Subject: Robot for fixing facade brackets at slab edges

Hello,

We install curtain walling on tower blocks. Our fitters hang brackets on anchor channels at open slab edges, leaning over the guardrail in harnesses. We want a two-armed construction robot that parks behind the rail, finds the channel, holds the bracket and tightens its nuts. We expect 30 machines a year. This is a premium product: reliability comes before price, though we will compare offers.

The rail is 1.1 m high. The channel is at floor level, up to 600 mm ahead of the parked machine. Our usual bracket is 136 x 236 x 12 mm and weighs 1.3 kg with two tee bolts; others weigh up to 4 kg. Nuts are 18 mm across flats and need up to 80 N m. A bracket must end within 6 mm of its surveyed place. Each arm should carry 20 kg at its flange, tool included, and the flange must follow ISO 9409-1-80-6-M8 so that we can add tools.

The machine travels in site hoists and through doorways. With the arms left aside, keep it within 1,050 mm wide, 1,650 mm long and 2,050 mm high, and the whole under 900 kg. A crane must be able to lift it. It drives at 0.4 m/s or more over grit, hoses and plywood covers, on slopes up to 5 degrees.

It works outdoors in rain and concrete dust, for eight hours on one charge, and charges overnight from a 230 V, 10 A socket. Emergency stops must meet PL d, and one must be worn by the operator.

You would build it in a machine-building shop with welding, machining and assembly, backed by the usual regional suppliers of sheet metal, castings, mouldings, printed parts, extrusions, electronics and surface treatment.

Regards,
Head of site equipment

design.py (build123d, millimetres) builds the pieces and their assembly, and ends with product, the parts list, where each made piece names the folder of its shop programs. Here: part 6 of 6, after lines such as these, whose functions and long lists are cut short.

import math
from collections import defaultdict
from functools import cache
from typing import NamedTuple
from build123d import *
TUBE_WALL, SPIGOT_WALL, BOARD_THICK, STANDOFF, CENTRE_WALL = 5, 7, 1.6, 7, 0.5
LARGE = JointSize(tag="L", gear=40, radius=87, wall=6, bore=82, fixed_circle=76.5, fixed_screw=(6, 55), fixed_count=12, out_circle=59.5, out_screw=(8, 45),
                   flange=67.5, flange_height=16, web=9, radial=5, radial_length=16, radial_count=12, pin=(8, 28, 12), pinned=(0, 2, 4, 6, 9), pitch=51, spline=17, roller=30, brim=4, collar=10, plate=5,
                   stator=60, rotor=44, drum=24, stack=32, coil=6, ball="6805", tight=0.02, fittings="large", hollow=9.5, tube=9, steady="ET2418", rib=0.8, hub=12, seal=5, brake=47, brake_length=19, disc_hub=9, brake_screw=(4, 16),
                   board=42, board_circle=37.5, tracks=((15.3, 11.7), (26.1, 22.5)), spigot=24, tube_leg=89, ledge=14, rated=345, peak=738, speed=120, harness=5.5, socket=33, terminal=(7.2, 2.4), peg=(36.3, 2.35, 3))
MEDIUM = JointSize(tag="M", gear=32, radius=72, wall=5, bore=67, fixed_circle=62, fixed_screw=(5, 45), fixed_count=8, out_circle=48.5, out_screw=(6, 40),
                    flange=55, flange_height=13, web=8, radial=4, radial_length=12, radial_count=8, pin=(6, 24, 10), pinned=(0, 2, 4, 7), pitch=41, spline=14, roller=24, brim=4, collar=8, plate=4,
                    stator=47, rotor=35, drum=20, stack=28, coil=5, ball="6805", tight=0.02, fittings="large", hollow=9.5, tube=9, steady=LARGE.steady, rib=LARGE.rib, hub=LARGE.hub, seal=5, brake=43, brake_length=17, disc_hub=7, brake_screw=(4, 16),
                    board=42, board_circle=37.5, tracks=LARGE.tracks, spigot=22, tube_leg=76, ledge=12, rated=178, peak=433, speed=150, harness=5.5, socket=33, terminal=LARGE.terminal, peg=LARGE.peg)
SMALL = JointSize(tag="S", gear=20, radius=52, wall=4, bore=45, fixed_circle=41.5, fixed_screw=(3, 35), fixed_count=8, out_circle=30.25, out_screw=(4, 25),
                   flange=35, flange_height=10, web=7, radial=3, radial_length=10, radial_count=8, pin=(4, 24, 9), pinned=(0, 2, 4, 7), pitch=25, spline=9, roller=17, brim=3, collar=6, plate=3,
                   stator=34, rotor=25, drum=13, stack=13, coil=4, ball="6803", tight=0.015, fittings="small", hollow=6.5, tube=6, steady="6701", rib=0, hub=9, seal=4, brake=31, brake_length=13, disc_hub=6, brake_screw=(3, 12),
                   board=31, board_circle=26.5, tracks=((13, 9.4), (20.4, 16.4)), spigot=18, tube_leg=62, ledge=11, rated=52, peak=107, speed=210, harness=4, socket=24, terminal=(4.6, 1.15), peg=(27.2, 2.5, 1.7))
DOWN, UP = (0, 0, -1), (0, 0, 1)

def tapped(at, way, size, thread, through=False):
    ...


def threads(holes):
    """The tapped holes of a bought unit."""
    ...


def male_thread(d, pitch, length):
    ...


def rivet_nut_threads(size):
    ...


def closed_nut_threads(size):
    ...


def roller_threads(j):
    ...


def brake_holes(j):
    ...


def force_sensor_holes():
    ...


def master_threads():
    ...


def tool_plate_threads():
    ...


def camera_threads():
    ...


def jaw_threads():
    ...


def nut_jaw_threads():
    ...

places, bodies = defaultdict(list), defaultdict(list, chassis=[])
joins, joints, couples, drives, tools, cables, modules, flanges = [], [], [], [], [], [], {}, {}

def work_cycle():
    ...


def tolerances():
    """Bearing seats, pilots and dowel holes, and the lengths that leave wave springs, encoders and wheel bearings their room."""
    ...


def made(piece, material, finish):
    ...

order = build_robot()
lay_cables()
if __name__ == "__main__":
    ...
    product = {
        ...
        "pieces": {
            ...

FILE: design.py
            "Flat lid S": made("Flat lid S", "PA12", "#77787b paint"),
            "Flat lid S gasket": made("Flat lid S gasket", "foam", "dark grey rubber"),
            "Motor housing L": made("Motor housing L", "aluminium 6061-T6", "aluminium"),
            "Bearing plate L": made("Bearing plate L", "aluminium 6061-T6", "aluminium"),
            "Motor shaft L": made("Motor shaft L", "alloy steel 42CrMo4", "blackened steel"),
            "Output flange L": made("Output flange L", "alloy steel 42CrMo4", "blackened steel"),
            "Centre tube L": made("Centre tube L", "stainless steel 304", "stainless steel"),
            "Wear ring L": made("Wear ring L", "PTFE", "dark grey plastic"),
            "Stator L": {"bought": "frameless servo motor 120 x 32, 48 V, 8.5 N m at 33 A, 2100 rpm", "finish": "copper", "material": "steel", "grams": 1350},
            "Rotor L": {"bought": "frameless servo motor 120 x 32, 48 V, 8.5 N m at 33 A, 2100 rpm", "finish": "steel", "material": "steel", "grams": 650},
            "Flexspline L": {"bought": "strain wave gear size 40 ratio 100", "finish": "steel", "material": "steel", "grams": 620},
            "Circular spline L": {"bought": "strain wave gear size 40 ratio 100", "finish": "steel", "material": "steel", "grams": 720},
            "Wave generator L": {"bought": "strain wave gear size 40 ratio 100", "finish": "steel", "material": "steel", "grams": 520},
            "Output bearing outer ring L": {"bought": "crossed roller bearing 105 x 164 x 30, sealed, with mounting holes", "finish": "steel", "material": "steel", "grams": 1750},
            "Output bearing inner ring L": {"bought": "crossed roller bearing 105 x 164 x 30, sealed, with mounting holes", "finish": "steel", "material": "steel", "grams": 1500, "threads": threads(roller_threads(LARGE))},
            "Brake L": {"bought": "spring-applied brake 48 V 10 N m", "finish": "zinc steel", "material": "steel", "grams": 750, "threads": threads(brake_holes(LARGE))},
            "Brake disc L": {"bought": "spring-applied brake 48 V 10 N m", "finish": "steel", "material": "steel", "grams": 90},
            "Shaft seal L": {"bought": "rotary shaft seal 25 x 35 x 5 NBR", "finish": "black rubber", "material": "rubber", "grams": 4},
            "Motor encoder ring L": {"bought": "absolute magnetic nonius encoder ring 55 mm, 64 and 63 pole pairs of 1.28 mm poles", "finish": "dark grey plastic", "material": "steel", "grams": 26},
            "Output encoder ring L": {"bought": "absolute magnetic nonius encoder ring 33 mm, 32 and 31 pole pairs of 1.5 mm poles", "finish": "dark grey plastic", "material": "steel", "grams": 8},
            "Flat ring L": {"bought": "flat rubber sealing band EPDM 173 x 16", "finish": "black rubber", "material": "rubber", "grams": 11},
            "Motor housing M": made("Motor housing M", "aluminium 6061-T6", "aluminium"),
            "Bearing plate M": made("Bearing plate M", "aluminium 6061-T6", "aluminium"),
            "Motor shaft M": made("Motor shaft M", "alloy steel 42CrMo4", "blackened steel"),
            "Output flange M": made("Output flange M", "aluminium 7075-T6", "aluminium"),
            "Centre tube M": made("Centre tube M", "stainless steel 304", "stainless steel"),
            "Wear ring M": made("Wear ring M", "PTFE", "dark grey plastic"),
            "Stator M": {"bought": "frameless servo motor 94 x 28, 48 V, 4.7 N m at 23 A, 2600 rpm", "finish": "copper", "material": "steel", "grams": 700},
            "Rotor M": {"bought": "frameless servo motor 94 x 28, 48 V, 4.7 N m at 23 A, 2600 rpm", "finish": "steel", "material": "steel", "grams": 380},
            "Flexspline M": {"bought": "strain wave gear size 32 ratio 100", "finish": "steel", "material": "steel", "grams": 340},
            "Circular spline M": {"bought": "strain wave gear size 32 ratio 100", "finish": "steel", "material": "steel", "grams": 400},
            "Wave generator M": {"bought": "strain wave gear size 32 ratio 100", "finish": "steel", "material": "steel", "grams": 280},
            "Output bearing outer ring M": {"bought": "crossed roller bearing 85 x 134 x 24, sealed, with mounting holes", "finish": "steel", "material": "steel", "grams": 950},
            "Output bearing inner ring M": {"bought": "crossed roller bearing 85 x 134 x 24, sealed, with mounting holes", "finish": "steel", "material": "steel", "grams": 850, "threads": threads(roller_threads(MEDIUM))},
            "Brake M": {"bought": "spring-applied brake 48 V 5 N m", "finish": "zinc steel", "material": "steel", "grams": 560, "threads": threads(brake_holes(MEDIUM))},
            "Brake disc M": {"bought": "spring-applied brake 48 V 5 N m", "finish": "steel", "material": "steel", "grams": 80},
            "Shaft seal M": {"bought": "rotary shaft seal 25 x 35 x 5 NBR", "finish": "black rubber", "material": "rubber", "grams": 4},
            "Motor encoder ring M": {"bought": "absolute magnetic nonius encoder ring 55 mm, 64 and 63 pole pairs of 1.28 mm poles", "finish": "dark grey plastic", "material": "steel", "grams": 26},
            "Output encoder ring M": {"bought": "absolute magnetic nonius encoder ring 33 mm, 32 and 31 pole pairs of 1.5 mm poles", "finish": "dark grey plastic", "material": "steel", "grams": 8},
            "Flat ring M": {"bought": "flat rubber sealing band EPDM 143 x 14", "finish": "black rubber", "material": "rubber", "grams": 8},
            "Motor housing S": made("Motor housing S", "aluminium 6061-T6", "aluminium"),
            "Bearing plate S": made("Bearing plate S", "aluminium 6061-T6", "aluminium"),
            "Motor shaft S": made("Motor shaft S", "alloy steel 42CrMo4", "blackened steel"),
            "Output flange S": made("Output flange S", "aluminium 7075-T6", "aluminium"),
            "Centre tube S": made("Centre tube S", "stainless steel 304", "stainless steel"),
            "Wear ring S": made("Wear ring S", "PTFE", "dark grey plastic"),
            "Stator S": {"bought": "frameless servo motor 68 x 13, 48 V, 1.1 N m at 7.5 A, 3600 rpm", "finish": "copper", "material": "steel", "grams": 210},
            "Rotor S": {"bought": "frameless servo motor 68 x 13, 48 V, 1.1 N m at 7.5 A, 3600 rpm", "finish": "steel", "material": "steel", "grams": 100},
            "Flexspline S": {"bought": "strain wave gear size 20 ratio 100", "finish": "steel", "material": "steel", "grams": 85},
            "Circular spline S": {"bought": "strain wave gear size 20 ratio 100", "finish": "steel", "material": "steel", "grams": 110},
            "Wave generator S": {"bought": "strain wave gear size 20 ratio 100", "finish": "steel", "material": "steel", "grams": 75},
            "Output bearing outer ring S": {"bought": "crossed roller bearing 53 x 90 x 17, sealed, with mounting holes", "finish": "steel", "material": "steel", "grams": 290},
            "Output bearing inner ring S": {"bought": "crossed roller bearing 53 x 90 x 17, sealed, with mounting holes", "finish": "steel", "material": "steel", "grams": 250, "threads": threads(roller_threads(SMALL))},
            "Brake S": {"bought": "spring-applied brake 48 V 1.3 N m", "finish": "zinc steel", "material": "steel", "grams": 220, "threads": threads(brake_holes(SMALL))},
            "Brake disc S": {"bought": "spring-applied brake 48 V 1.3 N m", "finish": "steel", "material": "steel", "grams": 30},
            "Shaft seal S": {"bought": "rotary shaft seal 17 x 24 x 4 NBR", "finish": "black rubber", "material": "rubber", "grams": 4},
            "Motor encoder ring S": {"bought": "absolute magnetic nonius encoder ring 44 mm, 32 and 31 pole pairs of 2 mm poles", "finish": "dark grey plastic", "material": "steel", "grams": 20},
            "Output encoder ring S": {"bought": "absolute magnetic nonius encoder ring 29 mm, 32 and 31 pole pairs of 1.28 mm poles", "finish": "dark grey plastic", "material": "steel", "grams": 7},
            "Flat ring S": {"bought": "flat rubber sealing band EPDM 103 x 12", "finish": "black rubber", "material": "rubber", "grams": 5},
            "Heat bridge L": made("Heat bridge L", "aluminium 6061-T6", "aluminium"),
            "Heat bridge M": made("Heat bridge M", "aluminium 6061-T6", "aluminium"),
            "Gap filler": {"bought": "thermal gap filler, two-part silicone, 3.6 W/m K", "finish": "#e58fa0 rubber", "material": "silicone", "grams": 1},
            "Drive board 84": made("Drive board 84", "FR4", "green plastic"),
            "Drive board 62": made("Drive board 62", "FR4", "green plastic"),
            "Standoff": {"bought": "hexagon standoff M3 x 7, male and female", "finish": "brass", "material": "brass", "grams": 1.3, "threads": [male_thread(3, 0.5, 5), *threads([tapped((0, 0, STANDOFF), DOWN, 3, 5.5)])]},
            "Wave spring 6803": {"bought": "wave spring washer for bearing 6803, 0.3 thick, 3 high when free", "finish": "steel", "material": "spring steel", "grams": 0.5},
            "Wave spring 6805": {"bought": "wave spring washer for bearing 6805, 0.3 thick, 3 high when free", "finish": "steel", "material": "spring steel", "grams": 0.8},
            "Bearing 6701 outer ring": {"bought": "thin-section ball bearing 6701, 12 x 18 x 4, shielded, greased for life", "finish": "steel", "material": "steel", "grams": 2},
            "Bearing 6701 inner ring": {"bought": "thin-section ball bearing 6701, 12 x 18 x 4, shielded, greased for life", "finish": "steel", "material": "steel", "grams": 1.1},
            "Bearing ET2418 outer ring": {"bought": "thin-section ball bearing ET2418, 18 x 24 x 4, shielded, greased for life", "finish": "steel", "material": "steel", "grams": 2.7},
            "Bearing ET2418 inner ring": {"bought": "thin-section ball bearing ET2418, 18 x 24 x 4, shielded, greased for life", "finish": "steel", "material": "steel", "grams": 1.7},
            "Bearing 6803 outer ring": {"bought": "BEARING 6803"},
            "Bearing 6803 inner ring": {"bought": "BEARING 6803"},
            "Bearing 6805 outer ring": {"bought": "BEARING 6805"},
            "Bearing 6805 inner ring": {"bought": "BEARING 6805"},
            "Bearing 6205 outer ring": {"bought": "BEARING 6205"},
            "Bearing 6205 inner ring": {"bought": "BEARING 6205"},
            "Wrist cap": made("Wrist cap", "aluminium 6061-T6", "aluminium"),
            "Force sensor": {"bought": "six-axis force and torque sensor 64 x 20, 48 V", "finish": "aluminium", "material": "aluminium", "grams": 190, "threads": threads(force_sensor_holes())},
            "Flange O-ring": {"bought": "O-ring 89 x 2.5 EPDM 50 Shore A", "finish": "black rubber", "material": "rubber", "grams": 2},
            "Tool flange": made("Tool flange", "aluminium 6061-T6", "aluminium"),
            "Conduit strap M": {"bought": "hook and loop strap with a swivel clip for 40 mm conduit", "finish": "black plastic", "material": "fabric", "grams": 22},
            "Conduit clip": {"bought": "hook and loop strap with a swivel clip for 40 mm conduit", "finish": "black plastic", "material": "PA6", "grams": 8},
            "Conduit strap S": {"bought": "hook and loop strap with a swivel clip for 40 mm conduit", "finish": "black plastic", "material": "fabric", "grams": 17},
            "Beam adapter": made("Beam adapter", "aluminium 6061-T6", "#1d1d20 anodised aluminium"),

            "Sleeve": made("Sleeve", "PA12", "#f2561d paint"),
            "Tool beam": made("Tool beam", "aluminium 6063-T6", "#1d1d20 anodised aluminium"),
            "Head block": made("Head block", "aluminium 6061-T6", "#1d1d20 anodised aluminium"),
            "Head cover": made("Head cover", "aluminium 5052-H32", "#b3ac9a anodised aluminium"),
            "Tool hub": {"bought": "distribution hub for air, 24 V and Ethernet, with an entry for 40 mm conduit", "finish": "black plastic", "material": "PA6", "grams": 110},
            "Range camera": {"bought": "depth camera 90 x 56 x 30, 24 V 4 W", "finish": "aluminium", "material": "aluminium", "grams": 160},
            "Camera link": {"bought": "USB to Ethernet converter 24 V 3 W with fan, IP54", "finish": "black plastic", "material": "PA6", "grams": 50},
            "Changer master": {"bought": "pneumatic tool changer 72 mm with a ball lock that holds without air, two locating pins, and a module of contacts and air ports", "finish": "#8a8574 anodised aluminium", "material": "aluminium", "grams": 330, "threads": threads(master_threads())},
            "Tool plate": {"bought": "pneumatic tool changer 72 mm with a ball lock that holds without air, two locating pins, and a module of contacts and air ports", "finish": "#8a8574 anodised aluminium", "material": "aluminium", "grams": 190, "threads": threads(tool_plate_threads())},
            "Gripper spacer": made("Gripper spacer", "aluminium 6061-T6", "aluminium"),
            "Nut gripper spacer": made("Nut gripper spacer", "aluminium 6061-T6", "aluminium"),
            "Gripper": {"bought": "wide parallel gripper, two pneumatic cylinders of 40 mm bore, 6 bar, 60 mm stroke, with position sensors and check valves that keep the grip", "finish": "#6d6a5c anodised aluminium", "material": "aluminium", "grams": 1500},
            "Gripper jaw": {"bought": "wide parallel gripper, two pneumatic cylinders of 40 mm bore, 6 bar, 60 mm stroke, with position sensors and check valves that keep the grip", "finish": "aluminium", "material": "aluminium", "grams": 620, "threads": threads(jaw_threads())},
            "Bracket finger": made("Bracket finger", "aluminium 7075-T6", "aluminium"),
            "Scanner foot": made("Scanner foot", "aluminium 6061-T6", "aluminium"),
            "Scanner beam": made("Scanner beam", "aluminium 6063-T6", "#1d1d20 anodised aluminium"),
            "Profile scanner": {"bought": "laser profile scanner 150 x 105 x 35, 24 V 10 W", "finish": "#dcdccb paint", "material": "aluminium", "grams": 740},
            "Camera arm": made("Camera arm", "PA12", "#f2561d paint"),
            "Camera": {"bought": "Ethernet camera 24 V 3 W with lens tube", "finish": "#1d1d20 anodised aluminium", "material": "aluminium", "grams": 170, "threads": threads(camera_threads())},
            "Nut gripper": {"bought": "pneumatic parallel gripper 150 x 50 x 46, two cylinders of 20 mm bore, 6 bar, 24 mm stroke, with position sensors", "finish": "aluminium", "material": "aluminium", "grams": 800},
            "Nut gripper jaw": {"bought": "pneumatic parallel gripper 150 x 50 x 46, two cylinders of 20 mm bore, 6 bar, 24 mm stroke, with position sensors", "finish": "steel", "material": "steel", "grams": 45, "threads": threads(nut_jaw_threads())},
            "Nut finger": made("Nut finger", "aluminium 6061-T6", "#1f5fc8 anodised aluminium"),
            "Nut runner": {"bought": "electric nut runner: servo motor 24 V 300 W with built-in servo drive on Ethernet, and planetary gearbox, 80 N m, with angle encoder, torque sensor and 18 mm deep socket", "finish": "#7c1c28 paint", "material": "aluminium", "grams": 1300},
            "Nut socket": {"bought": "electric nut runner: servo motor 24 V 300 W with built-in servo drive on Ethernet, and planetary gearbox, 80 N m, with angle encoder, torque sensor and 18 mm deep socket", "finish": "steel", "material": "steel", "grams": 190},
            "Dowel 6x20": {"bought": "ISO2338 6x20"},
            "Dowel 8x20": {"bought": "ISO2338 8x20"},
            "Dowel 8x60": {"bought": "ISO2338 8x60"},
            "Diamond pin": {"bought": "diamond locating pin 5 x 10, hardened, with a press-fit shank", "finish": "steel", "material": "steel", "grams": 1.2},
            "Diamond pin 6x20": {"bought": "diamond locating pin 6 x 20, hardened and ground, with a press-fit shank p6", "finish": "steel", "material": "steel", "grams": 3.8},
            "Diamond pin 8x20": {"bought": "diamond locating pin 8 x 20, hardened and ground, with a press-fit shank p6", "finish": "steel", "material": "steel", "grams": 6.7},
            "Pull dowel 4x24": {"bought": "pull dowel DIN 7979 D 4 x 24 m6, hardened", "finish": "steel", "material": "steel", "grams": 2},
            "Pull dowel 6x24": {"bought": "pull dowel DIN 7979 D 6 x 24 m6, hardened", "finish": "steel", "material": "steel", "grams": 5},
            "Pull dowel 8x28": {"bought": "pull dowel DIN 7979 D 8 x 28 m6, hardened", "finish": "steel", "material": "steel", "grams": 10},
            "Washer M16": {"bought": "ISO7089 M16"},
            "Washer M10": {"bought": "ISO7089 M10"},
            "Wide washer M12": {"bought": "shaft end washer 13 x 37 x 8, hardened to 45 HRC", "finish": "zinc steel", "material": "steel", "grams": 59},
            "Lock nut M5": {"bought": "ISO7040 M5"},
            "Lock nut M8": {"bought": "ISO7040 M8"},
            "Lock nut M10": {"bought": "ISO7040 M10"},
            "Rivet nut M5": {"bought": "blind rivet nut M5, countersunk head", "finish": "zinc steel", "material": "steel", "grams": 2, "threads": threads(rivet_nut_threads(5))},
            "Rivet nut M6": {"bought": "blind rivet nut M6, countersunk head", "finish": "zinc steel", "material": "steel", "grams": 4, "threads": threads(rivet_nut_threads(6))},
            "Closed rivet nut M5": {"bought": "blind rivet nut M5, closed end, countersunk head with a seal", "finish": "aluminium", "material": "aluminium", "grams": 1, "threads": threads(closed_nut_threads(5))},
            "Face seal large": {"bought": "V-ring seal V-18A NBR", "finish": "black rubber", "material": "rubber", "grams": 1},
            "Encoder hub large": made("Encoder hub large", "free-cutting steel 11SMnPb30", "blackened steel"),
            "Lead bush large": {"bought": "silicone cable grommet with a collar, for a 7.5 mm hole", "finish": "black rubber", "material": "silicone", "grams": 0.3},
            "Face seal small": {"bought": "V-ring seal V-12A NBR", "finish": "black rubber", "material": "rubber", "grams": 1},
            "Encoder hub small": made("Encoder hub small", "free-cutting steel 11SMnPb30", "blackened steel"),
            "Lead bush small": {"bought": "silicone cable grommet with a collar, for a 6 mm hole", "finish": "black rubber", "material": "silicone", "grams": 0.3},
            "Edge trim 300": {"bought": "edge trim EPDM for 3 mm sheet, cut to length", "finish": "black rubber", "material": "rubber", "grams": 15},
            "Edge trim 600": {"bought": "edge trim EPDM for 3 mm sheet, cut to length", "finish": "black rubber", "material": "rubber", "grams": 30},
            "Edge trim 700": {"bought": "edge trim EPDM for 3 mm sheet, cut to length", "finish": "black rubber", "material": "rubber", "grams": 35},
            "Mains inlet": {"bought": "mains inlet 250 V 16 A with earth, 10 A fuse and cap, M32", "finish": "black plastic", "material": "PA6", "grams": 55, "threads": [male_thread(32, 1.5, 14)]},
            "Battery isolator": {"bought": "battery isolator switch 60 V 200 A, lockable, IP67, M32", "finish": "red plastic", "material": "PA6", "grams": 250, "threads": [male_thread(32, 1.5, 14)]},
            "Ring nut M32": {"bought": "ring nut M32 x 1.5", "finish": "black plastic", "material": "PA6", "grams": 4, "threads": [{**male_thread(32, 1.5, -6), "male": False}]},
            "Earth stud": {"bought": "STUD M5x12"},
            "Earth terminal": {"bought": "ring terminal DIN 46234 5-2.5", "finish": "brass", "material": "copper", "grams": 1},
            "Nut M16": {"bought": "ISO4032 M16"},
            "Button screw M3x8, thread lock": {"bought": "ISO7380 M3x8"},
            "Button screw M4x10, thread lock": {"bought": "ISO7380 M4x10"},
            "Button screw M5x16, thread lock": {"bought": "ISO7380 M5x16"},
            "Cap screw M3x6, thread lock": {"bought": "ISO4762 M3x6"},
            "Cap screw M3x12, thread lock": {"bought": "ISO4762 M3x12"},
            "Cap screw M3x30, thread lock": {"bought": "ISO4762 M3x30"},
            "Cap screw M3x35, thread lock": {"bought": "ISO4762 M3x35"},
            "Cap screw M4x12, thread lock": {"bought": "ISO4762 M4x12"},
            "Cap screw M4x16, thread lock": {"bought": "ISO4762 M4x16"},
            "Cap screw M4x25, thread lock": {"bought": "ISO4762 M4x25"},
            "Cap screw M5x12, thread lock": {"bought": "ISO4762 M5x12"},
            "Cap screw M5x16, thread lock": {"bought": "ISO4762 M5x16"},
            "Cap screw M5x20, nylon patch": {"bought": "ISO4762 M5x20"},
            "Cap screw M5x45, thread lock": {"bought": "ISO4762 M5x45"},
            "Cap screw M5x60, thread lock": {"bought": "ISO4762 M5x60"},
            "Cap screw M6x10, thread lock": {"bought": "ISO4762 M6x10"},
            "Cap screw M6x16, thread lock": {"bought": "ISO4762 M6x16"},
            "Cap screw M6x20, thread lock": {"bought": "ISO4762 M6x20"},
            "Cap screw M6x25, thread lock": {"bought": "ISO4762 M6x25"},
            "Cap screw M6x30, thread lock": {"bought": "ISO4762 M6x30"},
            "Cap screw M6x40, thread lock": {"bought": "ISO4762 M6x40"},
            "Cap screw M6x55, thread lock": {"bought": "ISO4762 M6x55"},
            "Cap screw M6x90, thread lock": {"bought": "ISO4762 M6x90"},
            "Cap screw M8x20": {"bought": "ISO4762 M8x20"},
            "Cap screw M8x20, thread lock": {"bought": "ISO4762 M8x20"},
            "Cap screw M8x25, thread lock": {"bought": "ISO4762 M8x25"},
            "Cap screw M8x30, thread lock": {"bought": "ISO4762 M8x30"},
            "Cap screw M8x45, thread lock": {"bought": "ISO4762 M8x45"},
            "Cap screw M8x60, thread lock": {"bought": "ISO4762 M8x60"},
            "Cap screw M10x25, thread lock": {"bought": "ISO4762 M10x25"},
            "Cap screw M10x30, thread lock": {"bought": "ISO4762 M10x30"},
            "Cap screw M10x35, thread lock": {"bought": "ISO4762 M10x35"},
            "Cap screw M10x55, thread lock": {"bought": "ISO4762 M10x55"},
            "Cap screw M10x60": {"bought": "ISO4762 M10x60"},
            "Cap screw M12x30, thread lock": {"bought": "ISO4762 M12x30"},
            "Cap screw M16x35, thread lock": {"bought": "ISO4762 M16x35"},
            "Cap screw M16x50, thread lock": {"bought": "ISO4762 M16x50"},
            "Sunk screw M3x10, thread lock": {"bought": "ISO10642 M3x10"},
            "Sunk screw M4x10, thread lock": {"bought": "ISO10642 M4x10"},
            "Sunk screw M4x12, thread lock": {"bought": "ISO10642 M4x12"},
            "Sunk screw M5x12, thread lock": {"bought": "ISO10642 M5x12"},
            "Sunk screw M5x16, thread lock": {"bought": "ISO10642 M5x16"},
        },
        "bodies": dict(bodies),
        "joins": joins,
        "joints": joints,
        "couples": couples,
        "drives": drives,
        "tools": tools,
        # 48 V (51.2 V nominal), 125 A, 25 mm2 a pole: two batteries -> battery isolator on the rear panel -> fuse and contactors in the contactor box. Its fused branches:
        #   35 A, 6 mm2, to each control box, which paces the moves so that its arm draws 30 A at most, and cuts off above that
        #     -> the six drive boards in a chain, each with its motor, 48 V brake and two encoder heads; the force sensor hangs on the sixth
        #     To the elbow: four PTFE cores of 0.75 mm2 a pole, each on a Micro-Fit contact of 8.5 A. In the wrists: three of 0.5 mm2 a pole, each on a Nano-Fit contact of 6.5 A,
        #     behind the 15 A fuse of drive board 62. The bus is a twisted pair with plugs of its own. All lie loose in a braid, so that they twist
        #     A board opens its brake with 48 V, and after 0.2 s holds it open with half of that, by switching: 2.6 W in the coil
        #     Phase currents, lasting and at the peak torque: 33 and 38 A at axes 1 and 2, 23 and 28 A at the elbow, on 2.5 mm2; 7.5 and 10 A in the wrists, on 0.5 mm2
        #   80 A, 16 mm2 a pole, to the track driver -> each gearmotor by 4 mm2 (16 A rated, 40 A for seconds), and by a second cable to its brake and encoder
        #   25 A, 4 mm2, to the converter, whose branch leaves ahead of the contactors
        # 24 V, 40 A, 6 mm2: converter -> fuse box
        #   Always on: computer 7.5 A, 1 mm2 (router and cameras by Ethernet); safety relay with radio receiver 3 A, and filter fan 1 A, 0.5 mm2
        #   Behind the fuse box's safety contactors: valve manifold with the tools' supply 15 A, and compressor 15 A, 1.5 mm2; the track driver's four jack channels 25 A, 4 mm2 (0.75 to each jack, limited to 7 A)
        # Tools: air, 24 V and Ethernet go from the valve manifold through the conduit to the tool hub, and on to the depth camera by its link box, to the cameras, to the changer's module and by two hoses to its lock; scanner, grippers and nut runner are fed through the changer's module
        #   The nut runner's own servo drive takes the 24 V and Ethernet, commutates the motor, reads encoder and torque sensor, and shuts off at the set torque
        # Mains, 230 V 10 A: fused inlet -> charger -> contactor box, 4 mm2. Earth goes to the charger in its cord, and by wires to the stud of the rear panel and to the frame
        # Stop: the buttons at the rear and at the front of the far side, and the radio stop that the operator wears, each by two channels to the safety relay. It opens the 48 V and 24 V contactors,
        #   the stop inputs of both control boxes, the track driver's safe torque off and the manifold's dump valve. All brakes close; the gripper's check valves and the changer's lock keep their hold
        # The computer lets the tracks run only with the arms drawn in and on slopes up to 5 degrees, by its tilt sensor, and the arms work only with the jacks down
        "cables": cables,
        "order": order,
        "show": work_cycle(),
        "spec": {"grams": 750000,
                 "volts": 51.2, "watts": 1200, "run_hours": 8, "use": "outdoor", "mates": [[tool["on"], "PCD 80"] for tool in tools]},
        "tolerances": tolerances(),
    }
